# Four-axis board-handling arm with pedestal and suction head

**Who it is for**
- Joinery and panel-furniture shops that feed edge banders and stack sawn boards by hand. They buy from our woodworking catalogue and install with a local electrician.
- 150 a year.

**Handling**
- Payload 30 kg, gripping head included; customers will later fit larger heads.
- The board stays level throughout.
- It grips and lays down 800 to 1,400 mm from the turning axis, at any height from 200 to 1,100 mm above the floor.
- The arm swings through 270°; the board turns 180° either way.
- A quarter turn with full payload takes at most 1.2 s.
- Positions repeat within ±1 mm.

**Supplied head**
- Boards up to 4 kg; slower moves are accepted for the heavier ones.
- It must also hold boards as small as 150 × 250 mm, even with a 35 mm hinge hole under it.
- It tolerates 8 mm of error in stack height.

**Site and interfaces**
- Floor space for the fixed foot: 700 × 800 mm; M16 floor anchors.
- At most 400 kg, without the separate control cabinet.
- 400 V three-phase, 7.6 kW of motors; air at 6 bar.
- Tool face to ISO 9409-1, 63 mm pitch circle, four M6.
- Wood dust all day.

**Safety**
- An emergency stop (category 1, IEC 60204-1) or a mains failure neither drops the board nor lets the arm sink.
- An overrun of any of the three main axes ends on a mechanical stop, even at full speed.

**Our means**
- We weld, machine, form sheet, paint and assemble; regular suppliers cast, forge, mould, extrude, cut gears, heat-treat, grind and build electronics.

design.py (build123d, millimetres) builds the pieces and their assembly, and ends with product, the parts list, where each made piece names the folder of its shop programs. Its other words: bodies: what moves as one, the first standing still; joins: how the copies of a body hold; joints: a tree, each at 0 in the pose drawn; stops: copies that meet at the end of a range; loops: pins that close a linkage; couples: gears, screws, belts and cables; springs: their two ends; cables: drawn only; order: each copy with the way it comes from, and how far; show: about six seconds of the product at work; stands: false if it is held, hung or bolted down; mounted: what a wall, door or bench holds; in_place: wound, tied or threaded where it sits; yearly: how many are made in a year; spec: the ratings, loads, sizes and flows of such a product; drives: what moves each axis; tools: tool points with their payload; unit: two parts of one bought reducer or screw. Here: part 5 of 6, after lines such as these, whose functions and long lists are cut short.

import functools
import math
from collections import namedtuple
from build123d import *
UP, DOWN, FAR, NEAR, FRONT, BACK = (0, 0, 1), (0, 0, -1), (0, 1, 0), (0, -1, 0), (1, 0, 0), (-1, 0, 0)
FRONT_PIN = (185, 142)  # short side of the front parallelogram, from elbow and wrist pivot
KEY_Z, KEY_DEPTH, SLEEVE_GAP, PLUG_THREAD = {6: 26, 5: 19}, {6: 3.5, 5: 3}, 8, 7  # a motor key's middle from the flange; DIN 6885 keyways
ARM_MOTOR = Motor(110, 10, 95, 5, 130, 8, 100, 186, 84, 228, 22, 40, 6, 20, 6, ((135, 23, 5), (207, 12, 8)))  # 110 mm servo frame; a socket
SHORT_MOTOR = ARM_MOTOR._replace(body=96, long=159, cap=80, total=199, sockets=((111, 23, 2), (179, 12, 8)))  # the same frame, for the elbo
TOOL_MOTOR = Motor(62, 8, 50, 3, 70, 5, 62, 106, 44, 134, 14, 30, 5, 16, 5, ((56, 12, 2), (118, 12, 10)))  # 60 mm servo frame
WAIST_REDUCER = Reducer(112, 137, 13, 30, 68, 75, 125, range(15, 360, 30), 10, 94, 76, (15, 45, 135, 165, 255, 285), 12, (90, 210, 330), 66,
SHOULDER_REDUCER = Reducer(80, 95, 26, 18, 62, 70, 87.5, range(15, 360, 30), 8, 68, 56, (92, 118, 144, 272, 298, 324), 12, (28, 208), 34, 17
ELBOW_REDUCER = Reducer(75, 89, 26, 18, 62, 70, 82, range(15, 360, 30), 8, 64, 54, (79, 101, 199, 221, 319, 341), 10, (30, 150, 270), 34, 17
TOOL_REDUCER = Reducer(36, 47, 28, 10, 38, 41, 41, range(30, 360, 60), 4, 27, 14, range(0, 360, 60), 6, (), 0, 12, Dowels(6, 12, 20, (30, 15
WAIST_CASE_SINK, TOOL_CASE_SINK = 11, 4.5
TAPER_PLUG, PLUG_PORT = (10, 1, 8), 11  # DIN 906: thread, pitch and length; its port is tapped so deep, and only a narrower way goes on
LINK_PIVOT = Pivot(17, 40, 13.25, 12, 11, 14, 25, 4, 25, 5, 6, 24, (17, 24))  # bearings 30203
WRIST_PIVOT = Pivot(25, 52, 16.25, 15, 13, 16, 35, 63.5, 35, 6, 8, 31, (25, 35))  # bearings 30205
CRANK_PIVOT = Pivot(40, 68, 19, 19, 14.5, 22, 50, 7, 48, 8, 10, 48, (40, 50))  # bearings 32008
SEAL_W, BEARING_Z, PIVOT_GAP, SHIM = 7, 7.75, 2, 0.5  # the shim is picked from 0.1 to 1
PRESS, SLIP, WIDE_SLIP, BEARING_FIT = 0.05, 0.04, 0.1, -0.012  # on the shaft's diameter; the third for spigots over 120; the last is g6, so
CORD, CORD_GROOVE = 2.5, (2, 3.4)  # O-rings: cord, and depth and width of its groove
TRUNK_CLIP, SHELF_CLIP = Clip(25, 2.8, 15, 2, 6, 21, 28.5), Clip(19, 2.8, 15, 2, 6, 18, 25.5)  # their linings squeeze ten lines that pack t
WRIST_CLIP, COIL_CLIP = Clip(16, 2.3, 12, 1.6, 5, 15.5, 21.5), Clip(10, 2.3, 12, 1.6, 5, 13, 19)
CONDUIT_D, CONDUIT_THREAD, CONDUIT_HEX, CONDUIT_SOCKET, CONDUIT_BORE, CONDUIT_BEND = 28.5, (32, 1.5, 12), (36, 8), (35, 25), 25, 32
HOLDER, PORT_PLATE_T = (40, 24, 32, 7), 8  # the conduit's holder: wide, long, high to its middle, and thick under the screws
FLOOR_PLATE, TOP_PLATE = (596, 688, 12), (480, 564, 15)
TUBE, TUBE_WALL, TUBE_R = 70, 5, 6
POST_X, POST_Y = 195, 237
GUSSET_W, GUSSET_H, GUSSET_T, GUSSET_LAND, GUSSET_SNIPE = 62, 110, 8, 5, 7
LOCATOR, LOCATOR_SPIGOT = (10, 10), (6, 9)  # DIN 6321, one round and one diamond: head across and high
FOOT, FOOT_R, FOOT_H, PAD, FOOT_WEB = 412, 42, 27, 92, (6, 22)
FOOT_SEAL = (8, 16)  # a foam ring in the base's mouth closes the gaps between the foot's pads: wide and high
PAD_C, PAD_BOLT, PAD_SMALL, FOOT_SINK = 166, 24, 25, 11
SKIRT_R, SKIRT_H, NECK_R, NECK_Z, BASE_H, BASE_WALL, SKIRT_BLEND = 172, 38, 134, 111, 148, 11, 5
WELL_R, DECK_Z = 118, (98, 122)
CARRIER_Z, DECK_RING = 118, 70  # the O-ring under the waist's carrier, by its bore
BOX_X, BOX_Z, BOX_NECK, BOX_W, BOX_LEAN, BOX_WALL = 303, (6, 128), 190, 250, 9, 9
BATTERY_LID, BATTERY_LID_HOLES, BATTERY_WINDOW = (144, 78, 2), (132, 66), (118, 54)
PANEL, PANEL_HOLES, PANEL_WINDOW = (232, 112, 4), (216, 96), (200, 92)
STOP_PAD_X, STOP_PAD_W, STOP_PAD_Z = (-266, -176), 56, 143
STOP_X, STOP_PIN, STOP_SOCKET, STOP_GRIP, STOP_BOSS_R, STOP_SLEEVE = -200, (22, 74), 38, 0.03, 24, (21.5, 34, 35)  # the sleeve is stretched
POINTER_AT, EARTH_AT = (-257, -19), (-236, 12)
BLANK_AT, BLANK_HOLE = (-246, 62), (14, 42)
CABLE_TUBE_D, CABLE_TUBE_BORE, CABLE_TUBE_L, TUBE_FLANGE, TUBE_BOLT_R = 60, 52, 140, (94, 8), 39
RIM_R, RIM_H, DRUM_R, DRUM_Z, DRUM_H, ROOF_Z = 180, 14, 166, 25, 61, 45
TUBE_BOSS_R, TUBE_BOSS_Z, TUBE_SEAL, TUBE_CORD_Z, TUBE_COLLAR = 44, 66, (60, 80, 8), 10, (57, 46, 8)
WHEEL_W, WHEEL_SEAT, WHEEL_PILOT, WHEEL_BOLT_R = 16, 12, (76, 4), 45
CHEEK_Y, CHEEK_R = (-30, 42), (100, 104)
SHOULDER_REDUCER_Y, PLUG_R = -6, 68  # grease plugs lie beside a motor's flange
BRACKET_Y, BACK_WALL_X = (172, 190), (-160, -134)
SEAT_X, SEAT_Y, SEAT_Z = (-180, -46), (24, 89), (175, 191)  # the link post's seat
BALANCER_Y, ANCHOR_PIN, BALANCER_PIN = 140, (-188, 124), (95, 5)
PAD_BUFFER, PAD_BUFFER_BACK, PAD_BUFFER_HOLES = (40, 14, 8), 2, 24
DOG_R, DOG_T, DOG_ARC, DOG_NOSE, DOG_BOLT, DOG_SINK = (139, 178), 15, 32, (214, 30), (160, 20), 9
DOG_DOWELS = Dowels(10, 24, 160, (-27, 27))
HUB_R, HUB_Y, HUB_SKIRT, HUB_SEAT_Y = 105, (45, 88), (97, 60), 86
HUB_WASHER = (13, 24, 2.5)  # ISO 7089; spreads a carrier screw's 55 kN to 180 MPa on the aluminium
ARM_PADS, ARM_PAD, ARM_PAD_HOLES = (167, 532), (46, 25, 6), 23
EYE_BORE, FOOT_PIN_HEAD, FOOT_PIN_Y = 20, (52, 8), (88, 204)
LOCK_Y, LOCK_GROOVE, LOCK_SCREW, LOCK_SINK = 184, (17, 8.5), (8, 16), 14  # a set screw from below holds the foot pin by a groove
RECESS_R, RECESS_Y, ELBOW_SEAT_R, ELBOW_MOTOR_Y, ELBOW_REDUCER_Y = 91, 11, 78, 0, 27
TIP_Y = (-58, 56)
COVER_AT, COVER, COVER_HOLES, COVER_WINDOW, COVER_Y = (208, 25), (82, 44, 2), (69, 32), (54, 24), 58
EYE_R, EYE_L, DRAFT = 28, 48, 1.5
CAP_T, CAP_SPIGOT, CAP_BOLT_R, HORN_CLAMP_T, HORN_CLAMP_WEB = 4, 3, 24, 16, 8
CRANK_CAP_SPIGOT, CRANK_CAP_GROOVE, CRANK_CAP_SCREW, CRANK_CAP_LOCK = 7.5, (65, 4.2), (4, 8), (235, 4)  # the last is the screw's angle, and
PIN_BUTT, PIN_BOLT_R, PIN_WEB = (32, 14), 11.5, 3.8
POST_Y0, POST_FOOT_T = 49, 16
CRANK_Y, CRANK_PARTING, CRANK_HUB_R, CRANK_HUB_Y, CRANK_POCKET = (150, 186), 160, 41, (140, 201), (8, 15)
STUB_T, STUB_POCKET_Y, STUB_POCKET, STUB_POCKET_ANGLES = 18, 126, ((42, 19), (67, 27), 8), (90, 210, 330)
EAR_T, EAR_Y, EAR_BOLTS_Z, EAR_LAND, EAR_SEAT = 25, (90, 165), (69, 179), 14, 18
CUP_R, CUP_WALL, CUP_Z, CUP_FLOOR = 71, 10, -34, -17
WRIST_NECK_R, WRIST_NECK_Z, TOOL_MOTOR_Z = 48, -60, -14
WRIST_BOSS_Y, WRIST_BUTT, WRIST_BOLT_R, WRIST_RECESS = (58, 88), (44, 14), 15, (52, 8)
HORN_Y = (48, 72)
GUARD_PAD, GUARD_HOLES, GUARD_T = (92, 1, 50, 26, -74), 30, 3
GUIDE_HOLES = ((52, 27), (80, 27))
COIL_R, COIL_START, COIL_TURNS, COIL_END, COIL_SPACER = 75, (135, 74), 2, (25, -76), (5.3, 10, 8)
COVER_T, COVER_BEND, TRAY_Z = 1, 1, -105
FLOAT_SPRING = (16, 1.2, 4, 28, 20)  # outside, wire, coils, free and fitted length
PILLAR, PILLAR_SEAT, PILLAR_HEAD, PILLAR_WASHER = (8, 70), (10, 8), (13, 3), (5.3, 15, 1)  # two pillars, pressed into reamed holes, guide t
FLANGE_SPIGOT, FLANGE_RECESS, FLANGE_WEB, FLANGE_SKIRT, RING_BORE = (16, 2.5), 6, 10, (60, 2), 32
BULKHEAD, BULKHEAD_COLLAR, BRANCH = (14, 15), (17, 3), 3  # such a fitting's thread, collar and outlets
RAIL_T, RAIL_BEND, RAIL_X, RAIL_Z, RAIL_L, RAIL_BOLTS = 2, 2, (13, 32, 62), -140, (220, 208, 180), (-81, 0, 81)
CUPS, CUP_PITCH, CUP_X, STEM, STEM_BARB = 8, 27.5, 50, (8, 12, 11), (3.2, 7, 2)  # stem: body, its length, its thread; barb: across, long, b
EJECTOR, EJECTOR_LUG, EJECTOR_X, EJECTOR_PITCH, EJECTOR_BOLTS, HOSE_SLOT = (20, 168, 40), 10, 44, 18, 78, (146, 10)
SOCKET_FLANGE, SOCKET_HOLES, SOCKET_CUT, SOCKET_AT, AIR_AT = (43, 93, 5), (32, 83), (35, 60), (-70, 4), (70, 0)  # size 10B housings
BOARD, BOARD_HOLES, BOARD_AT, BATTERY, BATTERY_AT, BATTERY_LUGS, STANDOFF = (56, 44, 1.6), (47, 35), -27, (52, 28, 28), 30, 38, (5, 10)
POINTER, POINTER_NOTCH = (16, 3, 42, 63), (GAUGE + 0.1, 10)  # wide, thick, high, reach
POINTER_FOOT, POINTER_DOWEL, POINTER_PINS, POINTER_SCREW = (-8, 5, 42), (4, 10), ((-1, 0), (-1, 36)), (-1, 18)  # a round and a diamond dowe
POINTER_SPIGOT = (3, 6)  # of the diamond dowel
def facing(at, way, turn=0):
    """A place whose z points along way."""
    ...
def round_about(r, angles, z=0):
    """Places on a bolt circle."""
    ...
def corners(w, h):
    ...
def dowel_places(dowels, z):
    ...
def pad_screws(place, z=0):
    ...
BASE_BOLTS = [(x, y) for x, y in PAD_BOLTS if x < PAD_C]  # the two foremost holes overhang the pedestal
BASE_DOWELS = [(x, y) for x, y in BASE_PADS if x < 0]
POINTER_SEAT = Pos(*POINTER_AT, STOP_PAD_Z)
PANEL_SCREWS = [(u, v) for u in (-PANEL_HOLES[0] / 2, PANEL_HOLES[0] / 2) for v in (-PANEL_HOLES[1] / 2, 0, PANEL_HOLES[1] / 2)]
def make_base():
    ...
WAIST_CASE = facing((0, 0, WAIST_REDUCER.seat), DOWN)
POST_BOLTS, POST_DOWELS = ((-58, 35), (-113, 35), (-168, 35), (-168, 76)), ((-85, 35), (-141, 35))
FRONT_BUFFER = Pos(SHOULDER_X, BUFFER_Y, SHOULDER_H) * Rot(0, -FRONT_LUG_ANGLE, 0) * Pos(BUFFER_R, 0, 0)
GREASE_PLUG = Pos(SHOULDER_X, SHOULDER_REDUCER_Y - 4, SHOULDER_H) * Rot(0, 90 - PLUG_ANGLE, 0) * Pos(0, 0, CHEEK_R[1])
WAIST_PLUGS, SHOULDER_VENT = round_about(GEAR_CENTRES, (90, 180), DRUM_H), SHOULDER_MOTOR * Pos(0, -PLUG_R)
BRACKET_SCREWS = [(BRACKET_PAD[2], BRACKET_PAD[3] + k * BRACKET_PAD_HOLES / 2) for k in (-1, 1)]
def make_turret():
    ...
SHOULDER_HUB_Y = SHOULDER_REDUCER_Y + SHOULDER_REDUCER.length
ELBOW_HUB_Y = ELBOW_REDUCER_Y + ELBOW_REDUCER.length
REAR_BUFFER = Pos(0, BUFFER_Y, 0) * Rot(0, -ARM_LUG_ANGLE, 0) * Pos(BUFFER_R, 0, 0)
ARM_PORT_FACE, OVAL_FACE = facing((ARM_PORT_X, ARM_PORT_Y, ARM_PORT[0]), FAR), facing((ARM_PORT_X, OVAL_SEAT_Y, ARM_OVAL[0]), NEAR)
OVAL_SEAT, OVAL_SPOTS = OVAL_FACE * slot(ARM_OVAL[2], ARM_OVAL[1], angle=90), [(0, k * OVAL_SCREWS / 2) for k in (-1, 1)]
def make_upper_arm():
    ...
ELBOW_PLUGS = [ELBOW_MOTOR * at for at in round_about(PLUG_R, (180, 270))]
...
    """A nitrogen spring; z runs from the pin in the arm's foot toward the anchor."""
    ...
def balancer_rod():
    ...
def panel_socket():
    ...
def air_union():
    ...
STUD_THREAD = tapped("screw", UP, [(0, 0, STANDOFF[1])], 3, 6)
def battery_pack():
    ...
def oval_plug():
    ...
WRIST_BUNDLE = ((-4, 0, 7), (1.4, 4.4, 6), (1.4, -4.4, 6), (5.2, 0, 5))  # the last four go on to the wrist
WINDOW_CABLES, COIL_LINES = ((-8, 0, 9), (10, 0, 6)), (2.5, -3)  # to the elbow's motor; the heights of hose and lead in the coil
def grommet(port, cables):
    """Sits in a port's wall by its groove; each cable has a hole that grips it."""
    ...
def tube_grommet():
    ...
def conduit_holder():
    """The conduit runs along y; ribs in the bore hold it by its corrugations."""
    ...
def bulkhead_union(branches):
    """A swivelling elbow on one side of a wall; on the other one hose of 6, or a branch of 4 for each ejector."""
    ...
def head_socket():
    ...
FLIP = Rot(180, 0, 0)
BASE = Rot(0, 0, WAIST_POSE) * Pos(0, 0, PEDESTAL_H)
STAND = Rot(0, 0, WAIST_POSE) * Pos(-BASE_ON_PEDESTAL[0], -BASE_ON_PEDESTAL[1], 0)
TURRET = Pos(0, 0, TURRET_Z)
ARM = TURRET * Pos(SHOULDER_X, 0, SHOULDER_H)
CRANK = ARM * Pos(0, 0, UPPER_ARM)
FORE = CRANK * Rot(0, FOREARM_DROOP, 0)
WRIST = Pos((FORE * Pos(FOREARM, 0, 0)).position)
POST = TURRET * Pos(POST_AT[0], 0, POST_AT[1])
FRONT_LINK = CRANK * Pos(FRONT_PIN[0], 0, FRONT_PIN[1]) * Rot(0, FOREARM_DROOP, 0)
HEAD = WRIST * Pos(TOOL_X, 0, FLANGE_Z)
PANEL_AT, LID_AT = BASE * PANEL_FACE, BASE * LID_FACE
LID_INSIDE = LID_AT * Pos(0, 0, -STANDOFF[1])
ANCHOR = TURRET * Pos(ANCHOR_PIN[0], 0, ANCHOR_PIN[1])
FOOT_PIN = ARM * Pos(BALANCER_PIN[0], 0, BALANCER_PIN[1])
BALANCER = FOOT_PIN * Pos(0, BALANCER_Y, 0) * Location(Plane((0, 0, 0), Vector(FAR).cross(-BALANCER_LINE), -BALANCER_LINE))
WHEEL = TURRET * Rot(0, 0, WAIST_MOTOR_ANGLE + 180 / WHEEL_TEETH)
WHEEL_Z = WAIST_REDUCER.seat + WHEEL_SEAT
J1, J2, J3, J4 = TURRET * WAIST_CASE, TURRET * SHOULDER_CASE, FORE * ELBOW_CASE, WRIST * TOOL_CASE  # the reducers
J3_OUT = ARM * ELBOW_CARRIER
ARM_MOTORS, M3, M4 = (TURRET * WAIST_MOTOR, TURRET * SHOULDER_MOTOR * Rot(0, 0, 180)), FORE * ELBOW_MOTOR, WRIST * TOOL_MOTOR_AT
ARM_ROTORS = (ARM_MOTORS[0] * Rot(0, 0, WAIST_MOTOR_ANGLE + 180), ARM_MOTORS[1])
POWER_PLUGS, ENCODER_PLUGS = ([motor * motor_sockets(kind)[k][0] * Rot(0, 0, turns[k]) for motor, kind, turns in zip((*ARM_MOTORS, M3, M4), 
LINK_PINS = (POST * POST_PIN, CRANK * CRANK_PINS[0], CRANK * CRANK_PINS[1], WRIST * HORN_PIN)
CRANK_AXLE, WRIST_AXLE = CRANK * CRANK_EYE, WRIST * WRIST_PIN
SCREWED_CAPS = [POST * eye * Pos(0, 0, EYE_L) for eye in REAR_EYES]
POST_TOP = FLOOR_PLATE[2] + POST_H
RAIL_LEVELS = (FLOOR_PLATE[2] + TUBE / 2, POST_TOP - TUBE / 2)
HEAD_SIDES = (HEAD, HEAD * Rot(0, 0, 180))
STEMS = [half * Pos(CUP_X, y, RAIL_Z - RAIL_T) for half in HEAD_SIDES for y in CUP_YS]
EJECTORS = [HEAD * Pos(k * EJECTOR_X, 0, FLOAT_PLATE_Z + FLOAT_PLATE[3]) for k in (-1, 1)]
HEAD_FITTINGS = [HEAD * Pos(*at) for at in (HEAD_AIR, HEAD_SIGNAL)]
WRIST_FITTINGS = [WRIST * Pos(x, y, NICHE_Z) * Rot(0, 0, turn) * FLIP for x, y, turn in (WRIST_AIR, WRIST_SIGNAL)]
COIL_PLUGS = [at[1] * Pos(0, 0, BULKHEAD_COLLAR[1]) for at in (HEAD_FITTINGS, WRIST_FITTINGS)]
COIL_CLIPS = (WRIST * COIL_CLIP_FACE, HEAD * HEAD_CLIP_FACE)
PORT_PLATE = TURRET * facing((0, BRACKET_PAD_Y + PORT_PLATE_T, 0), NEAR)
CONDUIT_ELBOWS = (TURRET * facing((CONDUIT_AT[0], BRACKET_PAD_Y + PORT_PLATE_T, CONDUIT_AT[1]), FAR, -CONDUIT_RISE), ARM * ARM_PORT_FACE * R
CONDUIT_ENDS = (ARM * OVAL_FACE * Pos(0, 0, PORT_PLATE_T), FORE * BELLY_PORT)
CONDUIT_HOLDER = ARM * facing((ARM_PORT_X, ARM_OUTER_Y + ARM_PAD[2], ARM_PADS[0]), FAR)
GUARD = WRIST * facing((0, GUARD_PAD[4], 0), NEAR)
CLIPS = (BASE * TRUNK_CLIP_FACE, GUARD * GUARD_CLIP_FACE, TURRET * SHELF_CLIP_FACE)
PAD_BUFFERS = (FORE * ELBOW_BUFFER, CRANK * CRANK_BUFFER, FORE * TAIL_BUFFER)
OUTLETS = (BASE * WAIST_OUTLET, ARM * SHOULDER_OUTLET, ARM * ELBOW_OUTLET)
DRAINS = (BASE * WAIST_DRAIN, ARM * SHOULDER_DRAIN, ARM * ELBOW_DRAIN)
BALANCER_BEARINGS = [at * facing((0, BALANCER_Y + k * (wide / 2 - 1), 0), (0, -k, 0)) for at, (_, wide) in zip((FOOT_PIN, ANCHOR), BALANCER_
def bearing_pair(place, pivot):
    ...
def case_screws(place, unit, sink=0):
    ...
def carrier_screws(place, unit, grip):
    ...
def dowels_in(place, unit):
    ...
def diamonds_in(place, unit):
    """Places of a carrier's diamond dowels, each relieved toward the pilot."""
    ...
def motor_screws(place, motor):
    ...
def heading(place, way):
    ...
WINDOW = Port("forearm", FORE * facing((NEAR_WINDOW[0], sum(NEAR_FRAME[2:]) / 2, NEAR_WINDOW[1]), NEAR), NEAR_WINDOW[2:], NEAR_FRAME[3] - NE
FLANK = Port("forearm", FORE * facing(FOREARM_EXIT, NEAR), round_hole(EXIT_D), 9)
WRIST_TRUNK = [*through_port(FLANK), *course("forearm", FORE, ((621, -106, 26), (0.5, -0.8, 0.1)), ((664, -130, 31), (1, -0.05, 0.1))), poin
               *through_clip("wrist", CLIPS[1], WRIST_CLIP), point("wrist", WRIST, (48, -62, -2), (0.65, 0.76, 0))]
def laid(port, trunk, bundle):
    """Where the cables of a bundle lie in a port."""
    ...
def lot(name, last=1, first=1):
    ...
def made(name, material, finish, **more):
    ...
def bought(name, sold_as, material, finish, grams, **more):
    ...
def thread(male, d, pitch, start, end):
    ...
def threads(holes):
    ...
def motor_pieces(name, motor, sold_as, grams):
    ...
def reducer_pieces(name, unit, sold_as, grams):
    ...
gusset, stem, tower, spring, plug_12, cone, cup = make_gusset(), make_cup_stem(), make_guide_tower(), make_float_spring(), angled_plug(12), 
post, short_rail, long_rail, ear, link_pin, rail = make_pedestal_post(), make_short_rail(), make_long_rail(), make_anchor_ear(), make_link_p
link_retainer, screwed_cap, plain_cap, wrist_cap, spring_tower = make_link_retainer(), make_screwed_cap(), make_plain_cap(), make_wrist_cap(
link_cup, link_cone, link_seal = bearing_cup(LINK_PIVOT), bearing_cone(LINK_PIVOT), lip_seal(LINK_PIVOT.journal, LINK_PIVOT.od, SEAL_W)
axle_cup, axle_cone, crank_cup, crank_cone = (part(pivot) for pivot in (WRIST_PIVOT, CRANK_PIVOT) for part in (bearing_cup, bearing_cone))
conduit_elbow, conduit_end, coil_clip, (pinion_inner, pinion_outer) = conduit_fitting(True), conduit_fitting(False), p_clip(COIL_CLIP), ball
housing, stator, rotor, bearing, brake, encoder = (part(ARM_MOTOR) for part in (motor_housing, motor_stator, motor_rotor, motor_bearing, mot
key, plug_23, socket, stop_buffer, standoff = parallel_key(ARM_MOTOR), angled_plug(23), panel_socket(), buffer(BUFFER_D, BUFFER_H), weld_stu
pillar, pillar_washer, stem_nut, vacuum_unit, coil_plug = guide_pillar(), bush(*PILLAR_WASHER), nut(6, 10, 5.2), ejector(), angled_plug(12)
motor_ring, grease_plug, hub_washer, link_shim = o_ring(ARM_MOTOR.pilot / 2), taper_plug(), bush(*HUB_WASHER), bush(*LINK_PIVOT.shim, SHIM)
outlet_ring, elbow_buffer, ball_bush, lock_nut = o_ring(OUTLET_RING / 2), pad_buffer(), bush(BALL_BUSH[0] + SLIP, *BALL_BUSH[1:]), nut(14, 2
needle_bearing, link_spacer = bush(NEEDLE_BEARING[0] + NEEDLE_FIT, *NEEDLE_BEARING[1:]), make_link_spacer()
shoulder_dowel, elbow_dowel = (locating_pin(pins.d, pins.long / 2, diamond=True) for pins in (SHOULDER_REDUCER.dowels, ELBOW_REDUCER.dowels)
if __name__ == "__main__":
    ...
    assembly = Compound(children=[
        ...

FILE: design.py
        *[STAND * Pos(x, y, FLOOR_PLATE[2]) * Rot(0, 0, 180 * (y < 0)) * post for x, y in PEDESTAL_POSTS],  # Pedestal post
        *[STAND * Rot(0, 0, turn) * Pos(TUBE / 2 - POST_X, POST_Y, z) * Rot(0, 90, 0) * short_rail for z in RAIL_LEVELS for turn in (0, 180)],  # Short rail
        *[STAND * Rot(0, 0, turn) * Pos(TUBE / 2 - POST_Y, POST_X, z) * Rot(0, 90, 0) * long_rail for z in RAIL_LEVELS for turn in (90, 270)],  # Long rail
        STAND * Pos(0, 0, POST_TOP) * make_top_plate(),  # Top plate-1
        *[STAND * Pos(x, y, FLOOR_PLATE[2]) * Rot(0, 0, turn) * Pos(TUBE / 2, GUSSET_T / 2, 0) * Rot(90, 0, 0) * gusset for x, y in PEDESTAL_POSTS for turn in (180 * (x < 0), math.copysign(90, y))],  # Gusset
        BASE * Pos(BASE_DOWELS[0]) * locating_pin(*LOCATOR),  # Base dowel-1
        BASE * Pos(BASE_DOWELS[1]) * locating_pin(*LOCATOR, diamond=True),  # Diamond dowel-1
        # base
        BASE * make_base(),  # Base-1
        *[BASE * Pos(x, y, FOOT_H - FOOT_SINK) * cap_screw(12, 30) for x, y in BASE_BOLTS],  # Foot bolt
        BASE * bush(2 * (SKIRT_R - BASE_WALL - FOOT_SEAL[0]), 2 * (SKIRT_R - BASE_WALL) + PRESS, FOOT_SEAL[1]),  # Foot seal-1
        BASE * Pos(0, 0, DECK_Z[0]) * make_cable_tube(),  # Cable tube-1
        BASE * Pos(0, 0, DECK_Z[0] + TUBE_CORD_Z) * o_ring(CABLE_TUBE_D / 2 - CORD_GROOVE[0]),  # Tube O-ring-1
        BASE * Pos(0, 0, CARRIER_Z - CORD_GROOVE[0] / 2) * o_ring(DECK_RING / 2),  # Deck O-ring-1
        *[BASE * at * FLIP * cap_screw(6, 16) for at in round_about(TUBE_BOLT_R, range(45, 360, 90), DECK_Z[0] - TUBE_FLANGE[1])],  # Tube screw
        BASE * Pos(0, 0, DECK_Z[0] - TUBE_FLANGE[1]) * FLIP * make_tube_collar(),  # Tube collar-1
        CLIPS[0] * p_clip(TRUNK_CLIP),  # Trunk clip-1
        CLIPS[0] * Pos(TRUNK_CLIP.reach, 0, TRUNK_CLIP.legs) * cap_screw(6, 12),  # Trunk clip screw-1
        *[at * Pos(0, 0, CORD_GROOVE[0] / 2) * outlet_ring for at in OUTLETS],  # Outlet O-ring
        BASE * Pos(STOP_X, 0, STOP_PAD_Z - STOP_SOCKET) * make_stop_pin(),  # Stop pin-1
        BASE * Pos(STOP_X, 0, STOP_PAD_Z) * bush(*STOP_SLEEVE),  # Stop sleeve-1
        BASE * POINTER_SEAT * make_zero_pointer(),  # Zero pointer-1
        BASE * POINTER_SEAT * Pos(*POINTER_SCREW, POINTER[1]) * cap_screw(5, 10),  # Pointer screw-1
        BASE * POINTER_SEAT * Pos(*POINTER_PINS[0], POINTER[1] - POINTER_DOWEL[1]) * dowel(*POINTER_DOWEL),  # Pointer dowel-1
        BASE * POINTER_SEAT * Pos(POINTER_PINS[1]) * locating_pin(POINTER_DOWEL[0], POINTER[1], POINTER_SPIGOT, True),  # Pointer diamond dowel-1
        BASE * Pos(*EARTH_AT, STOP_PAD_Z) * bush(8.4, 16, 1.6),  # Earth washer-1
        BASE * Pos(*EARTH_AT, STOP_PAD_Z + 1.6) * cap_screw(8, 12),  # Earth screw-1
        BASE * facing((BLANK_AT[0], -BOX_W / 2, BLANK_AT[1]), NEAR) * oval_plug(),  # Blanking plug-1
        PANEL_AT * make_connector_panel(),  # Connector panel-1
        *[PANEL_AT * Pos(u, v, PANEL[2]) * button_screw(5, 10) for u, v in PANEL_SCREWS],  # Panel screw
        PANEL_AT * Pos(SOCKET_AT[0], 0, PANEL[2]) * socket,  # Power socket-1
        PANEL_AT * Pos(SOCKET_AT[1], 0, PANEL[2]) * panel_socket(),  # Signal socket-1
        *[PANEL_AT * Pos(u, v, PANEL[2] + SOCKET_FLANGE[2]) * cap_screw(4, 10) for u, v in SOCKET_SCREWS],  # Socket screw
        PANEL_AT * Pos(*AIR_AT, PANEL[2]) * air_union(),  # Air inlet-1
        PANEL_AT * Pos(*AIR_AT, -7) * nut(14, 21, 7),  # Air inlet nut-1
        LID_AT * make_battery_lid(),  # Battery lid-1
        *[LID_AT * Pos(u, v, BATTERY_LID[2]) * button_screw(4, 8) for u, v in corners(*BATTERY_LID_HOLES)],  # Lid screw
        *[LID_AT * Pos(u, v, 0) * FLIP * standoff for u, v in BOARD_POSTS + BATTERY_POSTS],  # Standoff
        LID_INSIDE * Pos(BOARD_AT, 0, 0) * FLIP * make_backup_board(),  # Backup board-1
        LID_INSIDE * Pos(BATTERY_AT, 0, 0) * FLIP * battery_pack(),  # Encoder battery-1
        *[LID_INSIDE * Pos(u, v, -t) * FLIP * button_screw(3, 6) for spots, t in ((BOARD_POSTS, BOARD[2]), (BATTERY_POSTS, 2)) for u, v in spots],  # Board screw
        # waist
        TURRET * make_turret(),  # Turret-1

        TURRET * Pos(0, 0, ROOF_Z + TUBE_SEAL[2] + 1) * FLIP * lip_seal(*TUBE_SEAL),  # Tube seal-1
        TURRET * Pos(0, 0, TUBE_BOSS_Z) * make_grommet_ring(),  # Grommet ring-1
        TURRET * Pos(0, 0, TUBE_BOSS_Z) * tube_grommet(),  # Tube grommet-1
        J1 * reducer_case(WAIST_REDUCER, WAIST_CASE_SINK),  # Waist reducer case-1
        J1 * reducer_carrier(WAIST_REDUCER),  # Waist reducer carrier-1
        *[J1 * at * reducer_bearing(WAIST_REDUCER) for at in reducer_bearings(WAIST_REDUCER)],  # Waist reducer bearing
        *[J1 * at * reducer_disc(WAIST_REDUCER) for at in reducer_discs(WAIST_REDUCER)],  # Waist reducer disc
        *[J1 * at * reducer_crank(WAIST_REDUCER) for at in round_about(WAIST_REDUCER.crank_r, WAIST_REDUCER.cranks)],  # Waist reducer crank
        J1 * Pos(0, 0, WAIST_REDUCER.end - 6) * reducer_seal(WAIST_REDUCER),  # Waist reducer seal-1
        J1 * Pos(0, 0, WAIST_REDUCER.seat - 5) * o_ring(WAIST_REDUCER.pilot - CORD_GROOVE[0]),  # Waist reducer O-ring-1
        WHEEL * WAIST_CASE * waist_sleeve(),  # Waist reducer input-1
        WHEEL * Pos(0, 0, WHEEL_Z) * make_centre_gear(),  # Centre gear-1
        *[WHEEL * at * cap_screw(6, 16) for at in round_about(WHEEL_BOLT_R, range(0, 360, 60), WHEEL_Z + WHEEL_W - 7)],  # Centre gear screw
        *[at * cap_screw(10, 35) for at in case_screws(J1, WAIST_REDUCER, WAIST_CASE_SINK)],  # Waist case screw
        *[at * cap_screw(12, 40) for at in carrier_screws(J1, WAIST_REDUCER, CARRIER_Z - DECK_Z[0])],  # Waist carrier screw
        ARM_ROTORS[0] * make_waist_pinion(),  # Waist pinion-1
        ARM_ROTORS[0] * Pos(0, 0, PINION_Z[1]) * pinion_inner,  # Pinion bearing inner-1
        ARM_ROTORS[0] * Pos(0, 0, PINION_Z[1]) * pinion_outer,  # Pinion bearing outer-1
        ARM_ROTORS[0] * Pos(0, 0, CIRCLIP_Z) * circlip(),  # Pinion circlip-1
        ARM_ROTORS[0] * Pos(0, 0, -ARM_MOTOR.shaft_l - PINION_WEB) * FLIP * cap_screw(6, 40),  # Pinion screw-1
        TURRET * make_stop_dog(),  # Stop dog-1
        *[TURRET * at * FLIP * cap_screw(8, 20) for at in round_about(DOG_BOLT[0], (-DOG_BOLT[1], DOG_BOLT[1]), DOG_SINK - DOG_T)],  # Dog screw
        *[TURRET * at * dowel(*DOG_DOWELS[:2]) for at in dowel_places(DOG_DOWELS, -DOG_DOWELS.long / 2)],  # Dog dowel
        # the motors of waist and shoulder
        *[at * housing for at in ARM_MOTORS],  # Arm motor housing
        *[at * stator for at in ARM_MOTORS],  # Arm motor stator
        *[at * rotor for at in ARM_ROTORS],  # Arm motor rotor
        *[at * end * bearing for at in ARM_MOTORS for end in motor_bearings(ARM_MOTOR)],  # Arm motor bearing
        *[at * brake for at in ARM_MOTORS],  # Arm motor brake
        *[at * encoder for at in ARM_MOTORS],  # Arm motor encoder
        *[at * key_place(ARM_MOTOR) * key for at in (*ARM_ROTORS, M3)],  # Arm motor key
        *[at * Pos(0, 0, -CORD_GROOVE[0] / 2) * motor_ring for at in (*ARM_MOTORS, M3)],  # Motor O-ring
        *[screw * cap_screw(8, 20) for at in ARM_MOTORS for screw in motor_screws(at, ARM_MOTOR)],  # Arm motor screw
        *[at * plug_23 for at in POWER_PLUGS[:3]],  # Power plug
        *[at * plug_12 for at in ENCODER_PLUGS],  # Encoder plug
        # shoulder
        J2 * reducer_case(SHOULDER_REDUCER),  # Shoulder reducer case-1
        J2 * reducer_carrier(SHOULDER_REDUCER),  # Shoulder reducer carrier-1
        *[J2 * at * reducer_bearing(SHOULDER_REDUCER) for at in reducer_bearings(SHOULDER_REDUCER)],  # Shoulder reducer bearing
        *[J2 * at * reducer_disc(SHOULDER_REDUCER) for at in reducer_discs(SHOULDER_REDUCER)],  # Shoulder reducer disc
        *[J2 * at * reducer_crank(SHOULDER_REDUCER) for at in round_about(SHOULDER_REDUCER.crank_r, SHOULDER_REDUCER.cranks)],  # Shoulder reducer crank
        J2 * Pos(0, 0, SHOULDER_REDUCER.end - 6) * reducer_seal(SHOULDER_REDUCER),  # Shoulder reducer seal-1
        J2 * Pos(0, 0, SHOULDER_REDUCER.seat - 5) * o_ring(SHOULDER_REDUCER.pilot - CORD_GROOVE[0]),  # Shoulder reducer O-ring-1
        J2 * Rot(0, 0, 180) * reducer_input(SHOULDER_REDUCER, ARM_MOTOR, SHOULDER_REDUCER_Y - CHEEK_Y[0]),  # Shoulder reducer input-1
        *[at * cap_screw(8, 35) for at in case_screws(J2, SHOULDER_REDUCER)],  # Shoulder case screw
        *[at * hub_washer for at in carrier_screws(J2, SHOULDER_REDUCER, HUB_SEAT_Y - SHOULDER_HUB_Y)],  # Hub washer
        *[at * cap_screw(12, 40) for at in carrier_screws(J2, SHOULDER_REDUCER, HUB_SEAT_Y + HUB_WASHER[2] - SHOULDER_HUB_Y)],  # Shoulder carrier screw
        *[at * shoulder_dowel for at in diamonds_in(J2, SHOULDER_REDUCER)],  # Shoulder dowel
        *[at * grease_plug for at in (*[TURRET * plug for plug in (GREASE_PLUG, SHOULDER_VENT, *WAIST_PLUGS)], *[FORE * plug for plug in ELBOW_PLUGS], *DRAINS)],  # Grease plug
        *[at * stop_buffer for at in (TURRET * FRONT_BUFFER, ARM * REAR_BUFFER)],  # Shoulder buffer
        ARM * make_upper_arm(),  # Upper arm-1
        CLIPS[2] * p_clip(SHELF_CLIP),  # Shelf clip-1
        CLIPS[2] * Pos(SHELF_CLIP.reach, 0, SHELF_CLIP.legs) * cap_screw(6, 10),  # Shelf clip screw-1
        PORT_PLATE * make_conduit_plate(),  # Conduit plate-1
        *[PORT_PLATE * Pos(at) * FLIP * cap_screw(6, 16) for at in BRACKET_SCREWS],  # Conduit plate screw
        *[at * conduit_elbow for at in CONDUIT_ELBOWS],  # Conduit elbow
        CONDUIT_HOLDER * conduit_holder(),  # Conduit holder-1
        *[CONDUIT_HOLDER * Pos(k * ARM_PAD_HOLES / 2, 0, HOLDER[3]) * cap_screw(6, 16) for k in (-1, 1)],  # Holder screw
        ARM * OVAL_FACE * make_oval_cover(),  # Oval cover-1
        *[ARM * OVAL_FACE * Pos(*at, PORT_PLATE_T) * button_screw(5, 20) for at in OVAL_SPOTS],  # Oval cover screw
        *[at * conduit_end for at in CONDUIT_ENDS],  # Conduit fitting
        # balancer
        BALANCER * balancer_cylinder(),  # Balancer cylinder-1
        BALANCER * balancer_rod(),  # Balancer rod-1
        *[at * needle_bearing for at in BALANCER_BEARINGS],  # Balancer bearing
        FOOT_PIN * facing((0, FOOT_PIN_Y[1] - FOOT_PIN_HEAD[1], 0), FAR) * make_foot_pin(),  # Foot pin-1
        FOOT_PIN * facing((0, LOCK_Y, -LOCK_GROOVE[0] / 2 - LOCK_SCREW[1]), DOWN) * set_screw(*LOCK_SCREW),  # Lock screw-1
        ANCHOR * facing((0, BALANCER_Y - ANCHOR_PIN_L / 2, 0), FAR) * make_anchor_pin(),  # Anchor pin-1
        *[ANCHOR * at * ear for at in (facing((0, EAR_Y[0], 0), FAR), facing((0, EAR_Y[1] + EAR_T, 0), NEAR))],  # Anchor ear
        *[TURRET * facing((BACK_WALL_X[0] - EAR_LAND, y + EAR_T / 2, z), BACK) * cap_screw(8, 30) for y in EAR_Y for z in EAR_BOLTS_Z],  # Ear screw
        # elbow
        FORE * make_forearm(),  # Forearm-1
        WINDOW.place * grommet(WINDOW, WINDOW_CABLES),  # Window grommet-1
        FLANK.place * grommet(FLANK, laid(FLANK, WRIST_TRUNK, WRIST_BUNDLE)),  # Flank grommet-1
        M3 * motor_housing(SHORT_MOTOR),  # Elbow motor housing-1
        M3 * motor_stator(SHORT_MOTOR),  # Elbow motor stator-1
        M3 * motor_rotor(SHORT_MOTOR),  # Elbow motor rotor-1
        *[M3 * at * motor_bearing(SHORT_MOTOR) for at in motor_bearings(SHORT_MOTOR)],  # Elbow motor bearing
        M3 * motor_brake(SHORT_MOTOR),  # Elbow motor brake-1
        M3 * motor_encoder(SHORT_MOTOR),  # Elbow motor encoder-1
        *[at * cap_screw(8, 25) for at in motor_screws(M3, SHORT_MOTOR)],  # Elbow motor screw
        J3 * reducer_case(ELBOW_REDUCER),  # Elbow reducer case-1
        J3_OUT * reducer_carrier(ELBOW_REDUCER),  # Elbow reducer carrier-1
        *[J3 * at * reducer_bearing(ELBOW_REDUCER) for at in reducer_bearings(ELBOW_REDUCER)],  # Elbow reducer bearing
        *[J3_OUT * at * reducer_disc(ELBOW_REDUCER) for at in reducer_discs(ELBOW_REDUCER)],  # Elbow reducer disc
        *[J3_OUT * at * reducer_crank(ELBOW_REDUCER) for at in round_about(ELBOW_REDUCER.crank_r, ELBOW_REDUCER.cranks)],  # Elbow reducer crank
        J3 * Pos(0, 0, ELBOW_REDUCER.end - 6) * reducer_seal(ELBOW_REDUCER),  # Elbow reducer seal-1
        J3 * Pos(0, 0, ELBOW_REDUCER.seat - 5) * o_ring(ELBOW_REDUCER.pilot - CORD_GROOVE[0]),  # Elbow reducer O-ring-1
        J3 * reducer_input(ELBOW_REDUCER, SHORT_MOTOR, ELBOW_REDUCER_Y - ELBOW_MOTOR_Y),  # Elbow reducer input-1
        *[at * cap_screw(8, 35) for at in case_screws(J3, ELBOW_REDUCER)],  # Elbow case screw
        *[at * cap_screw(10, 45) for at in carrier_screws(J3_OUT, ELBOW_REDUCER, STUB_POCKET_Y - ELBOW_HUB_Y)],  # Elbow carrier screw
        *[at * elbow_dowel for at in diamonds_in(J3_OUT, ELBOW_REDUCER)],  # Elbow dowel
        *[at * elbow_buffer for at in PAD_BUFFERS],  # Elbow buffer
        *[screw * button_screw(4, 10) for at in PAD_BUFFERS for screw in pad_screws(at, PAD_BUFFER_BACK)],  # Buffer screw
        FORE * facing((COVER_AT[0], COVER_Y, COVER_AT[1]), FAR) * make_forearm_cover(),  # Forearm cover-1
        *[FORE * facing((COVER_AT[0] + u, COVER_Y + COVER[2], COVER_AT[1] + v), FAR) * button_screw(4, 10) for u, v in corners(*COVER_HOLES)],  # Cover screw
        # levelling linkage
        POST * make_link_post(),  # Link post-1
        *[TURRET * Pos(x, y, SEAT_Z[1] + POST_FOOT_T) * cap_screw(10, 30) for x, y in POST_BOLTS],  # Post screw
        *[TURRET * Pos(x, y, SEAT_Z[1] - 12) * dowel(8, 24) for x, y in POST_DOWELS],  # Post dowel
        POST * make_rear_link(),  # Rear link-1
        CRANK * make_bell_crank(),  # Bell crank-1
        FRONT_LINK * make_front_link(),  # Front link-1
        *[at * link_pin for at in LINK_PINS],  # Link pin
        *[at * screw * FLIP * cap_screw(4, 10) for at in LINK_PINS for screw in round_about(PIN_BOLT_R, range(30, 360, 60), -PIN_BUTT[1] - PIN_WEB)],  # Pin screw
        *[at * link_seal for at in (*LINK_PINS, LINK_PINS[3] * Pos(0, 0, EYE_L) * FLIP)],  # Link seal
        *[at * link_cup for pin in LINK_PINS for at in bearing_pair(pin, LINK_PIVOT)],  # Link bearing cup
        *[at * link_cone for pin in LINK_PINS for at in bearing_pair(pin, LINK_PIVOT)],  # Link bearing cone
        *[at * link_spacer for at in LINK_PINS],  # Link spacer
        *[at * Pos(0, 0, spacer_span(LINK_PIVOT)[1]) * link_shim for at in LINK_PINS],  # Link shim
        *[at * Pos(0, 0, pivot_end(LINK_PIVOT)) * link_retainer for at in LINK_PINS[:3]],  # Link retainer
        *[at * Pos(0, 0, pivot_end(LINK_PIVOT) + LINK_PIVOT.retainer_t) * sunk_screw(6, 16) for at in LINK_PINS[:3]],  # Link retainer screw
        *[at * screwed_cap for at in SCREWED_CAPS],  # Screwed cap
        *[at * screw * sunk_screw(3, 10) for at in SCREWED_CAPS for screw in round_about(CAP_BOLT_R, range(0, 360, 60), CAP_T)],  # Cap screw
        POST * facing((0, POST_Y0, 0), NEAR) * make_post_cap(),  # Post cap-1
        *[at * plain_cap for at in (LINK_PINS[2] * Pos(0, 0, EYE_L), WRIST * facing((FRONT_PIN[0], HORN_Y[0], FRONT_PIN[1]), NEAR))],  # Plain cap
        LINK_PINS[3] * Pos(0, 0, pivot_end(LINK_PIVOT)) * make_horn_clamp(),  # Horn clamp-1
        LINK_PINS[3] * Pos(0, 0, pivot_end(LINK_PIVOT) + HORN_CLAMP_WEB) * cap_screw(6, 20),  # Horn screw-1
        CRANK_AXLE * make_elbow_stub(),  # Elbow stub-1
        CRANK_AXLE * lip_seal(CRANK_PIVOT.journal, CRANK_PIVOT.od, SEAL_W),  # Crank seal-1
        *[at * crank_cup for at in bearing_pair(CRANK_AXLE, CRANK_PIVOT)],  # Crank bearing cup
        *[at * crank_cone for at in bearing_pair(CRANK_AXLE, CRANK_PIVOT)],  # Crank bearing cone
        CRANK_AXLE * make_crank_spacer(),  # Crank spacer-1
        CRANK_AXLE * Pos(0, 0, spacer_span(CRANK_PIVOT)[1]) * bush(*CRANK_PIVOT.shim, SHIM),  # Crank shim-1
        CRANK_AXLE * Pos(0, 0, pivot_end(CRANK_PIVOT)) * make_crank_retainer(),  # Crank retainer-1
        CRANK_AXLE * Pos(0, 0, pivot_end(CRANK_PIVOT) + CRANK_PIVOT.retainer_t) * sunk_screw(10, 25),  # Crank retainer screw-1
        WRIST_AXLE * make_wrist_pin(),  # Wrist pin-1
        WRIST_AXLE * lip_seal(WRIST_PIVOT.journal, WRIST_PIVOT.od, SEAL_W),  # Axle seal-1
        *[at * axle_cup for at in bearing_pair(WRIST_AXLE, WRIST_PIVOT)],  # Axle bearing cup
        *[at * axle_cone for at in bearing_pair(WRIST_AXLE, WRIST_PIVOT)],  # Axle bearing cone
        WRIST_AXLE * make_wrist_spacer(),  # Wrist spacer-1
        WRIST_AXLE * Pos(0, 0, spacer_span(WRIST_PIVOT)[1]) * bush(*WRIST_PIVOT.shim, SHIM),  # Axle shim-1
        WRIST_AXLE * Pos(0, 0, pivot_end(WRIST_PIVOT)) * make_axle_retainer(),  # Axle retainer-1
        WRIST_AXLE * Pos(0, 0, pivot_end(WRIST_PIVOT) + WRIST_PIVOT.retainer_t) * sunk_screw(8, 20),  # Axle retainer screw-1
        CRANK * facing((0, CRANK_HUB_Y[1], 0), FAR) * make_crank_cap(),  # Crank cap-1
        CRANK * CRANK_LOCK * Pos(0, 0, CRANK_CAP_GROOVE[0] / 2 + CRANK_CAP_SCREW[1]) * set_screw(*CRANK_CAP_SCREW),  # Crank cap screw-1
        *[WRIST * at * wrist_cap for at in (facing((0, TIP_Y[0], 0), NEAR), facing((0, WRIST_BOSS_Y[1], 0), FAR))],  # Wrist cap
        # wrist
        WRIST * make_wrist(),  # Wrist-1
        *[WRIST_AXLE * at * FLIP * cap_screw(5, 16) for at in round_about(WRIST_BOLT_R, range(30, 360, 60), TIP_Y[1] - WRIST_RECESS_Y)],  # Wrist pin screw
        GUARD * make_cable_guard(),  # Cable guard-1
        CLIPS[1] * p_clip(WRIST_CLIP),  # Wrist clip-1
        CLIPS[1] * Pos(WRIST_CLIP.reach, 0, WRIST_CLIP.legs) * button_screw(5, 6),  # Wrist clip screw-1
        *[WRIST * facing((x, GUARD_PAD[4] - GUARD_T, z), NEAR) * button_screw(5, 12) for x, z in GUARD_SCREWS],  # Guard screw
        WRIST * Pos(0, 0, CUP_FLOOR) * make_cable_guide(),  # Cable guide-1
        *[WRIST * Pos(x, y, CUP_FLOOR + COVER[2]) * button_screw(4, 10) for x, y in GUIDE_HOLES],  # Guide screw
        M4 * motor_housing(TOOL_MOTOR),  # Tool motor housing-1
        M4 * motor_stator(TOOL_MOTOR),  # Tool motor stator-1
        M4 * motor_rotor(TOOL_MOTOR),  # Tool motor rotor-1
        *[M4 * at * motor_bearing(TOOL_MOTOR) for at in motor_bearings(TOOL_MOTOR)],  # Tool motor bearing
        M4 * motor_brake(TOOL_MOTOR),  # Tool motor brake-1
        M4 * motor_encoder(TOOL_MOTOR),  # Tool motor encoder-1
        M4 * key_place(TOOL_MOTOR) * parallel_key(TOOL_MOTOR),  # Tool motor key-1
        *[at * cap_screw(5, 16) for at in motor_screws(M4, TOOL_MOTOR)],  # Tool motor screw
        POWER_PLUGS[3] * angled_plug(12),  # Tool power plug-1
        J4 * reducer_case(TOOL_REDUCER, TOOL_CASE_SINK),  # Tool reducer case-1
        J4 * reducer_carrier(TOOL_REDUCER),  # Tool reducer carrier-1
        *[J4 * at * reducer_bearing(TOOL_REDUCER) for at in reducer_bearings(TOOL_REDUCER)],  # Tool reducer bearing
        *[J4 * at * reducer_disc(TOOL_REDUCER) for at in reducer_discs(TOOL_REDUCER)],  # Tool reducer disc
        J4 * Pos(0, 0, TOOL_REDUCER.end - 6) * reducer_seal(TOOL_REDUCER),  # Tool reducer seal-1
        J4 * Pos(0, 0, TOOL_REDUCER.seat - 5) * o_ring(TOOL_REDUCER.pilot - CORD_GROOVE[0]),  # Tool reducer O-ring-1
        J4 * reducer_input(TOOL_REDUCER, TOOL_MOTOR, TOOL_MOTOR_Z - TOOL_CASE.position.Z),  # Tool reducer input-1
        *[at * cap_screw(4, 16) for at in case_screws(J4, TOOL_REDUCER, TOOL_CASE_SINK)],  # Tool case screw
        *[at * dowel(*TOOL_REDUCER.dowels[:2]) for at in dowels_in(J4, TOOL_REDUCER)],  # Flange dowel
        HEAD * make_tool_flange(),  # Tool flange-1
        *[at * cap_screw(6, 20) for at in carrier_screws(J4, TOOL_REDUCER, FLANGE_WEB)],  # Flange screw
        HEAD * Pos(*TOOL_DOWEL, -10) * dowel(6, 20),  # Tool dowel-1
        # suction head
        HEAD * FLIP * make_head_cover(),  # Head cover-1
        HEAD_FITTINGS[0] * bulkhead_union((-BRANCH, BRANCH)),  # Head union-1
        HEAD_FITTINGS[1] * head_socket(),  # Head socket-1
        *[at * Pos(0, 0, -COVER_T) * FLIP * lock_nut for at in HEAD_FITTINGS],  # Fitting nut
        WRIST_FITTINGS[0] * bulkhead_union((0,)),  # Wrist union-1
        WRIST_FITTINGS[1] * head_socket(),  # Wrist socket-1
        *[at * coil_plug for at in COIL_PLUGS],  # Coil plug
        *[at * coil_clip for at in COIL_CLIPS],  # Coil clip
        COIL_CLIPS[0] * Pos(COIL_CLIP.reach, 0, COIL_CLIP.legs) * button_screw(5, 10),  # Coil clip screw-1
        HEAD * Pos(HEAD_CLIP_SCREW) * bush(*COIL_SPACER),  # Head clip spacer-1
        COIL_CLIPS[1] * Pos(COIL_CLIP.reach, 0, COIL_CLIP.legs) * button_screw(5, 20),  # Head clip screw-1
        HEAD * Pos(0, 0, HEAD_PLATE_Z) * make_head_plate(),  # Head plate-1
        HEAD * make_centring_ring(),  # Centring ring-1
        *[HEAD * Pos(x, y, HEAD_PLATE_Z) * FLIP * cap_screw(6, 20) for x, y in TOOL_BOLTS],  # Head screw
        *[HEAD * Pos(x, y, HEAD_PLATE_Z) * pillar for x, y in PILLARS],  # Guide pillar
        *[HEAD * Pos(x, y, HEAD_PLATE_Z - PILLAR[1]) * FLIP * pillar_washer for x, y in PILLARS],  # Float washer
        *[HEAD * Pos(x, y, HEAD_PLATE_Z - PILLAR[1] - PILLAR_WASHER[2]) * FLIP * cap_screw(5, 10) for x, y in PILLARS],  # Float screw
        *[HEAD * Pos(x, y, HEAD_PLATE_Z - FLOAT_SPRING[4]) * spring for x, y in TOWERS],  # Float spring
        *[HEAD * Pos(x, y, FLOAT_PLATE_Z) * tower for x, y in PILLARS],  # Guide tower
        *[HEAD * Pos(x, y, FLOAT_PLATE_Z) * spring_tower for x, y in SPRING_TOWERS],  # Spring tower
        *[HEAD * Pos(x, y, FLOAT_PLATE_Z + BUSH_Z[0]) * ball_bush for x, y in PILLARS],  # Ball bush
        HEAD * Pos(0, 0, FLOAT_PLATE_Z) * make_floating_plate(),  # Floating plate-1
        *[at * vacuum_unit for at in EJECTORS],  # Ejector
        *[at * Pos(0, y, EJECTOR_LUG) * cap_screw(4, 16) for at in EJECTORS for y in (-EJECTOR_BOLTS, EJECTOR_BOLTS)],  # Ejector screw
        HEAD * Pos(0, 0, TRAY_Z) * make_head_tray(),  # Head tray-1
        *[half * Pos(0, 0, TRAY_Z) * rail for half in HEAD_SIDES],  # Cup rail
        *[HEAD * Pos(x, y, TRAY_Z - RAIL_T) * FLIP * button_screw(5, 10) for x, y in RAIL_SCREWS],  # Rail screw
        *[at * stem for at in STEMS],  # Cup stem
        *[at * Pos(0, 0, RAIL_T) * stem_nut for at in STEMS],  # Stem nut
        *[at * Pos(0, 0, -STEM[1]) * cone for at in STEMS],  # Cup fitting
        *[at * Pos(0, 0, -STEM[1]) * cup for at in STEMS],  # Suction cup
    ])

YELLOW, WHITE, GREY = "#e5a530 paint", "white paint", "#6e6f72 paint"

STEEL, IRON, DUCTILE, ALLOY, PIN_STEEL, GEAR_STEEL, BAR = "mild steel S235", "cast iron", "ductile iron", "aluminium A356", "alloy steel 42CrMo4", "case-hardening steel 16MnCr5", "aluminium 6061-T6"
RACE_STEEL = "bearing steel 100Cr6"  # needles run straight on it
# Cap screws are of class 12.9. All screws are tightened to torque with a thread locker, and the grease plugs and the tool motor's flange are set in sealant.
FASTENERS = {
    "Foot bolt": "ISO4762 M12x30", "Tube screw": "ISO4762 M6x16", "Trunk clip screw": "ISO4762 M6x12", "Pointer screw": "ISO4762 M5x10",
    "Earth washer": "ISO7089 M8", "Earth screw": "ISO4762 M8x12", "Panel screw": "ISO7380 M5x10", "Socket screw": "ISO4762 M4x10", "Lid screw": "ISO7380 M4x8",
    "Board screw": "ISO7380 M3x6", "Centre gear screw": "ISO4762 M6x16", "Waist case screw": "ISO4762 M10x35", "Waist carrier screw": "ISO4762 M12x40",
    "Pinion screw": "ISO4762 M6x40", "Dog screw": "ISO4762 M8x20", "Arm motor screw": "ISO4762 M8x20", "Shoulder case screw": "ISO4762 M8x35", "Shoulder carrier screw": "ISO4762 M12x40",
    "Elbow motor screw": "ISO4762 M8x25", "Ear screw": "ISO4762 M8x30", "Elbow case screw": "ISO4762 M8x35", "Elbow carrier screw": "ISO4762 M10x45", "Cover screw": "ISO7380 M4x10",
    "Post screw": "ISO4762 M10x30", "Post dowel": "ISO2338 8x24", "Pin screw": "ISO4762 M4x10", "Link retainer screw": "ISO10642 M6x16", "Cap screw": "ISO10642 M3x10", "Horn screw": "ISO4762 M6x20",
    "Axle retainer screw": "ISO10642 M8x20", "Wrist pin screw": "ISO4762 M5x16", "Guard screw": "ISO7380 M5x12", "Guide screw": "ISO7380 M4x10", "Tool motor screw": "ISO4762 M5x16",
    "Tool case screw": "ISO4762 M4x16", "Flange screw": "ISO4762 M6x20", "Tool dowel": "ISO2338 6x20", "Head screw": "ISO4762 M6x20", "Ejector screw": "ISO4762 M4x16",
    "Rail screw": "ISO7380 M5x10", "Stem nut": "ISO4032 M6", "Tube O-ring": "ORING 56x2.5", "Deck O-ring": "ORING 70x2.5", "Motor O-ring": "ORING 95x2.5", "Outlet O-ring": "ORING 8x2.5",
    "Dog dowel": "ISO2338 10x24", "Flange dowel": "ISO2338 6x12", "Lock screw": "ISO4026 M8x16", "Crank cap screw": "ISO4026 M4x8", "Buffer screw": "ISO7380 M4x10",
    "Wrist clip screw": "ISO7380 M5x6", "Pointer dowel": "ISO2338 4x10", "Crank retainer screw": "ISO10642 M10x25", "Shelf clip screw": "ISO4762 M6x10", "Conduit plate screw": "ISO4762 M6x16",
    "Holder screw": "ISO4762 M6x16", "Oval cover screw": "ISO7380 M5x20", "Coil clip screw": "ISO7380 M5x10", "Head clip screw": "ISO7380 M5x20", "Float screw": "ISO4762 M5x10",
}
LINK_BEARING, AXLE_BEARING = "taper roller bearing 30203, 17 x 40 x 13.25", "taper roller bearing 30205, 25 x 52 x 16.25"
CRANK_BEARING, BALL_BEARING = "taper roller bearing 32008, 40 x 68 x 19", "deep groove ball bearing 6007-2RS, 35 x 62 x 14"
GAS_SPRING, VACUUM_CUP = "nitrogen gas spring with eyes of bore 26, 16/56, stroke 120, 3000 N", "vacuum suction cup 15 mm, flat, nitrile, M5 male with gasket, 9 N at 0.6 bar"
BULKHEAD_THREAD, PLUG_NUT = thread(True, BULKHEAD[0], 1, (0, 0, 0), (0, 0, -BULKHEAD[1])), [thread(False, 12, 1, (0, 0, 0), (0, 0, PLUG_THREAD))]
STUD = [thread(True, 6, 1, (0, 0, 0), (0, 0, -10))]
CONDUIT_MALE = [thread(True, *CONDUIT_THREAD[:2], (0, 0, 0), (0, 0, -CONDUIT_THREAD[2]))]
SOCKET_THREADS = [BULKHEAD_THREAD, thread(True, 12, 1, (0, 0, BULKHEAD_COLLAR[1]), (0, 0, BULKHEAD_COLLAR[1] + PLUG_THREAD))]
BASE_NEAR, PANEL_OUT = heading(BASE, NEAR), heading(PANEL_AT, UP)
FORE_DOWN, BALANCER_BACK = heading(FORE, DOWN), heading(BALANCER, UP)
POSTS = lot("Pedestal post", 4)
RAIL_ENDS = {"Short rail": ((2, 4), (1, 3)), "Long rail": ((1, 2), (3, 4))}

product = {
    "name": "Four-axis board-handling and palletizing arm, 30 kg, with pedestal and suction head",
    "yearly": 150,
    "pieces": {
        **made("Floor plate", STEEL, WHITE), **made("Top plate", STEEL, WHITE), **made("Pedestal post", STEEL, WHITE), **made("Short rail", STEEL, WHITE), **made("Long rail", STEEL, WHITE), **made("Gusset", STEEL, WHITE),
        **made("Base", IRON, YELLOW), **made("Turret", IRON, YELLOW), **made("Upper arm", ALLOY, YELLOW), **made("Forearm", ALLOY, YELLOW), **made("Wrist", ALLOY, YELLOW),
        **made("Link post", DUCTILE, YELLOW), **made("Rear link", DUCTILE, YELLOW), **made("Front link", DUCTILE, YELLOW), **made("Bell crank", DUCTILE, YELLOW),
        **made("Cable tube", "steel C45", "blackened steel"), **made("Tube collar", "acetal (POM)", "black plastic"), **made("Grommet ring", BAR, "black anodised aluminium"),
        **made("Stop pin", "structural steel S355", "blackened steel"), **made("Stop dog", STEEL, GREY),
        **made("Zero pointer", STEEL, YELLOW), **made("Connector panel", STEEL, YELLOW), **made("Battery lid", STEEL, YELLOW), **made("Backup board", "FR4", "green"),
        **made("Centre gear", GEAR_STEEL, "ground steel"), **made("Waist pinion", GEAR_STEEL, "ground steel"),
        **made("Foot pin", RACE_STEEL, "blackened steel"), **made("Anchor pin", RACE_STEEL, "ground steel"), **made("Anchor ear", STEEL, YELLOW),
        **made("Link pin", PIN_STEEL, "ground steel"), **made("Wrist pin", PIN_STEEL, "ground steel"), **made("Elbow stub", PIN_STEEL, YELLOW),
        **made("Link retainer", "steel C45", "blackened steel"), **made("Axle retainer", "steel C45", "blackened steel"), **made("Crank retainer", "steel C45", "blackened steel"),
        **made("Link spacer", "steel C45", "bright steel"), **made("Crank spacer", "steel C45", "bright steel"), **made("Wrist spacer", "steel C45", "bright steel"),
        **made("Screwed cap", BAR, YELLOW), **made("Plain cap", BAR, YELLOW), **made("Post cap", BAR, YELLOW), **made("Horn clamp", "steel C45", YELLOW), **made("Crank cap", BAR, YELLOW), **made("Wrist cap", BAR, YELLOW),
        **made("Forearm cover", STEEL, YELLOW), **made("Cable guard", STEEL, GREY), **made("Cable guide", STEEL, "zinc steel"),
        **made("Conduit plate", BAR, "black anodised aluminium"), **made("Oval cover", BAR, "black anodised aluminium"),
        **made("Tool flange", "steel C45", "blackened steel"), **made("Centring ring", "steel C45", "blackened steel"), **made("Head plate", BAR, "aluminium"), **made("Floating plate", BAR, "aluminium"),
        **made("Head cover", "steel DC01", WHITE), **made("Head tray", "steel DC01", WHITE), **made("Cup rail", "aluminium 5052-H32", "#85868a anodised aluminium"),
        **made("Guide tower", BAR, "aluminium"), **made("Spring tower", BAR, "aluminium"), **made("Float spring", "spring steel", "bright steel"), **made("Cup stem", "brass C360", "nickel"),
        **{name: {"bought": size} for name, size in FASTENERS.items()},
        **motor_pieces("Arm motor", ARM_MOTOR, "AC servo motor, 110 frame, 400 V 2.5 kW 3000 rpm 8 N m, with shaft seal, 24 V brake 12 N m and 23-bit absolute encoder", (2750, 2600, 1800, 120, 950, 90)),
        **motor_pieces("Elbow motor", SHORT_MOTOR, "AC servo motor, 110 frame, 400 V 2 kW 3000 rpm 6.4 N m, with shaft seal, 24 V brake 12 N m and 23-bit absolute encoder", (2350, 2100, 1520, 120, 900, 90)),
        **motor_pieces("Tool motor", TOOL_MOTOR, "AC servo motor, 60 frame, 400 V 0.6 kW 3000 rpm 1.9 N m, with shaft seal, 24 V brake 2 N m and 23-bit absolute encoder", (600, 500, 420, 35, 180, 30)),
        **reducer_pieces("Waist reducer", WAIST_REDUCER, "hollow cycloidal reducer with main bearings, size 100C, 36.75:1, 980 N m", (8200, 4900, 600, 2000, 1500, 220)),
        **reducer_pieces("Shoulder reducer", SHOULDER_REDUCER, "cycloidal reducer with main bearings, size 100, 161:1, 1000 N m", (3300, 3500, 380, 1450, 420, 220)),
        **reducer_pieces("Elbow reducer", ELBOW_REDUCER, "cycloidal reducer with main bearings, size 60, 121:1, 600 N m", (2650, 2800, 320, 1150, 380, 220)),
        **reducer_pieces("Tool reducer", TOOL_REDUCER, "cycloidal reducer with main bearings, size 8, 63:1, 78 N m, greased for life", (600, 360, 50, 90, 105)),
        **bought("Arm motor key", "parallel key DIN6885 A 6 x 6 x 20, steel C45", "steel C45", "bright steel", 5.29),
        **bought("Tool motor key", "parallel key DIN6885 A 5 x 5 x 16, steel C45", "steel C45", "bright steel", 2.93),
        **bought("Power plug", "M23 angled motor plug, keyed, 6 poles, 630 V 28 A", "zinc", "#303032 paint", 110, threads=[thread(False, 23, 1, (0, 0, 0), (0, 0, PLUG_THREAD))]),
        **bought("Encoder plug", "M12 angled encoder plug, keyed, 8 poles, shielded, 30 V 2 A", "zinc", "#303032 paint", 22, threads=PLUG_NUT),
        **bought("Tool power plug", "M12 angled motor plug, M-coded, 6 poles, 630 V 8 A", "zinc", "#303032 paint", 22, threads=PLUG_NUT),
        **bought("Power socket", "heavy-duty panel socket, size 10B, 18 poles and earth, 500 V 16 A", "aluminium", "light grey paint", 240),
        **bought("Signal socket", "heavy-duty panel socket, size 10B, 42 poles and earth, 250 V 10 A", "aluminium", "light grey paint", 240),
        **bought("Air inlet", "push-in bulkhead union M14x1, 6 mm tube, 10 bar", "brass", "nickel", 28, threads=[thread(True, 14, 1, (0, 0, 0), (0, 0, -15))]),
        **bought("Air inlet nut", "lock nut M14x1, 21 across flats", "brass", "nickel", 14, threads=[thread(False, 14, 1, (0, 0, 0), (0, 0, 7))]),
        **bought("Standoff", "weld stud with internal thread M3, 5 x 10, ISO 13918 IT", "mild steel", "bright steel", 1.2, threads=threads(STUD_THREAD)),
        **bought("Hub washer", "hardened washer ISO 7089, 13 x 24 x 2.5, 300 HV", "hardened steel", "blackened steel", 6.3),
        **bought("Link shim", "shim ring DIN 988, 17 x 24 x 0.5", "steel", "bright steel", 0.9), **bought("Axle shim", "shim ring DIN 988, 25 x 35 x 0.5", "steel", "bright steel", 1.8),
        **bought("Crank shim", "shim ring DIN 988, 40 x 50 x 0.5", "steel", "bright steel", 2.8),
        **bought("Base dowel", "locating pin DIN 6321 B, round, 10 g6 x 10, spigot 6 n6 x 9", "hardened steel", "ground steel", 8),
        **bought("Diamond dowel", "locating pin DIN 6321 C, diamond, 10 g6 x 10, spigot 6 n6 x 9", "hardened steel", "ground steel", 6.3),
        **bought("Shoulder dowel", "locating pin DIN 6321 C, diamond, 12 g6 x 10, spigot 6 n6 x 9", "hardened steel", "ground steel", 7.8),
        **bought("Elbow dowel", "locating pin DIN 6321 C, diamond, 10 g6 x 10, spigot 6 n6 x 9", "hardened steel", "ground steel", 6.3),
        **bought("Pointer diamond dowel", "locating pin, diamond, 4 g6 x 3, spigot 3 n6 x 6", "hardened steel", "ground steel", 0.5),
        **bought("Grease plug", "taper screw plug DIN906 M10x1, steel, hexagon socket 5", STEEL, "blackened steel", 3.9, threads=[{**thread(True, *TAPER_PLUG[:2], (0, 0, 0), (0, 0, -TAPER_PLUG[2])), "taper": "1:16"}]),
        **bought("Pinion bearing inner", BALL_BEARING, RACE_STEEL, "ground steel", 80), **bought("Pinion bearing outer", BALL_BEARING, RACE_STEEL, "ground steel", 75),
        **bought("Pinion circlip", "shaft circlip DIN 471 35 x 1.5, groove 33 x 1.6", "spring steel", "blackened steel", 4.07),
        **bought("Tube grommet", "split multi-cable grommet for a bore of 52, 10 cables", "rubber EPDM", "black rubber", 28),
        **bought("Conduit elbow", "divisible conduit fitting, 90 degrees, swivelling, size 23, M32x1.5, with a sealing insert for 6 cables", "polyamide PA6", "black plastic", 38, threads=CONDUIT_MALE),
        **bought("Conduit fitting", "divisible conduit fitting, straight, swivelling, size 23, M32x1.5, with a sealing insert for 6 cables", "polyamide PA6", "black plastic", 19, threads=CONDUIT_MALE),
        **bought("Conduit holder", "conduit holder with a hinged lid and a locking rib, size 23, two holes for M6", "polyamide PA6", "black plastic", 26),
        **bought("Window grommet", "split multi-cable grommet for an opening of 60 x 27, groove 18, 2 cables", "rubber EPDM", "black rubber", 46),
        **bought("Flank grommet", "split multi-cable grommet for a hole of 30, groove 9, 4 cables", "rubber EPDM", "black rubber", 12),
        **bought("Trunk clip", "P-clip 25 mm, band 15 wide, lined steel, M6", "zinc steel", "zinc steel", 18),
        **bought("Shelf clip", "P-clip 19 mm, band 15 wide, lined steel, M6", "zinc steel", "zinc steel", 15),
        **bought("Coil clip", "P-clip 10 mm, band 12 wide, lined steel, M5", "zinc steel", "zinc steel", 6.5),
        **bought("Head clip spacer", "spacer sleeve 5.3 x 10 x 8", "aluminium", "aluminium", 1.2),
        **bought("Wrist clip", "P-clip 16 mm, band 12 wide, lined steel, M5", "zinc steel", "zinc steel", 8.5),
        **bought("Encoder battery", "lithium battery pack 3.6 V 8.5 Ah, ER26500 primary cell with fuse, lugs and plug", "ABS", "black plastic", 65),
        **bought("Blanking plug", "oval blanking plug 42 x 14", "TPE", "#4b50c8 plastic", 8),
        **bought("Foot seal", "self-adhesive foam strip, closed cells, 8 x 18, 1012 long", "EPDM foam", "black rubber", 22),
        **bought("Shoulder buffer", "polyurethane stop buffer 25 x 15, stud M6 x 10", "polyurethane on steel", "#55565a plastic", 17, threads=STUD),
        **bought("Elbow buffer", "polyurethane stop pad 40 x 14 x 8 on a steel plate, 95 Shore A, two holes for M4", "polyurethane on steel", "#55565a plastic", 11),
        **bought("Stop sleeve", "polyurethane spring tube 34 x 21.5 x 35, 90 Shore A", "polyurethane rubber", "#55565a plastic", 22),
        **bought("Balancer cylinder", GAS_SPRING, "steel", YELLOW, 2600), **bought("Balancer rod", GAS_SPRING, "steel", "chrome", 790),
        **bought("Balancer bearing", "drawn cup needle bearing HK2020-2RS, sealed and greased, 20 x 26 x 20", "bearing steel", "bright steel", 24),
        **bought("Link bearing cup", LINK_BEARING, "bearing steel 100Cr6", "ground steel", 25), **bought("Link bearing cone", LINK_BEARING, "bearing steel 100Cr6", "ground steel", 50),
        **bought("Axle bearing cup", AXLE_BEARING, "bearing steel 100Cr6", "ground steel", 50), **bought("Axle bearing cone", AXLE_BEARING, "bearing steel 100Cr6", "ground steel", 100),
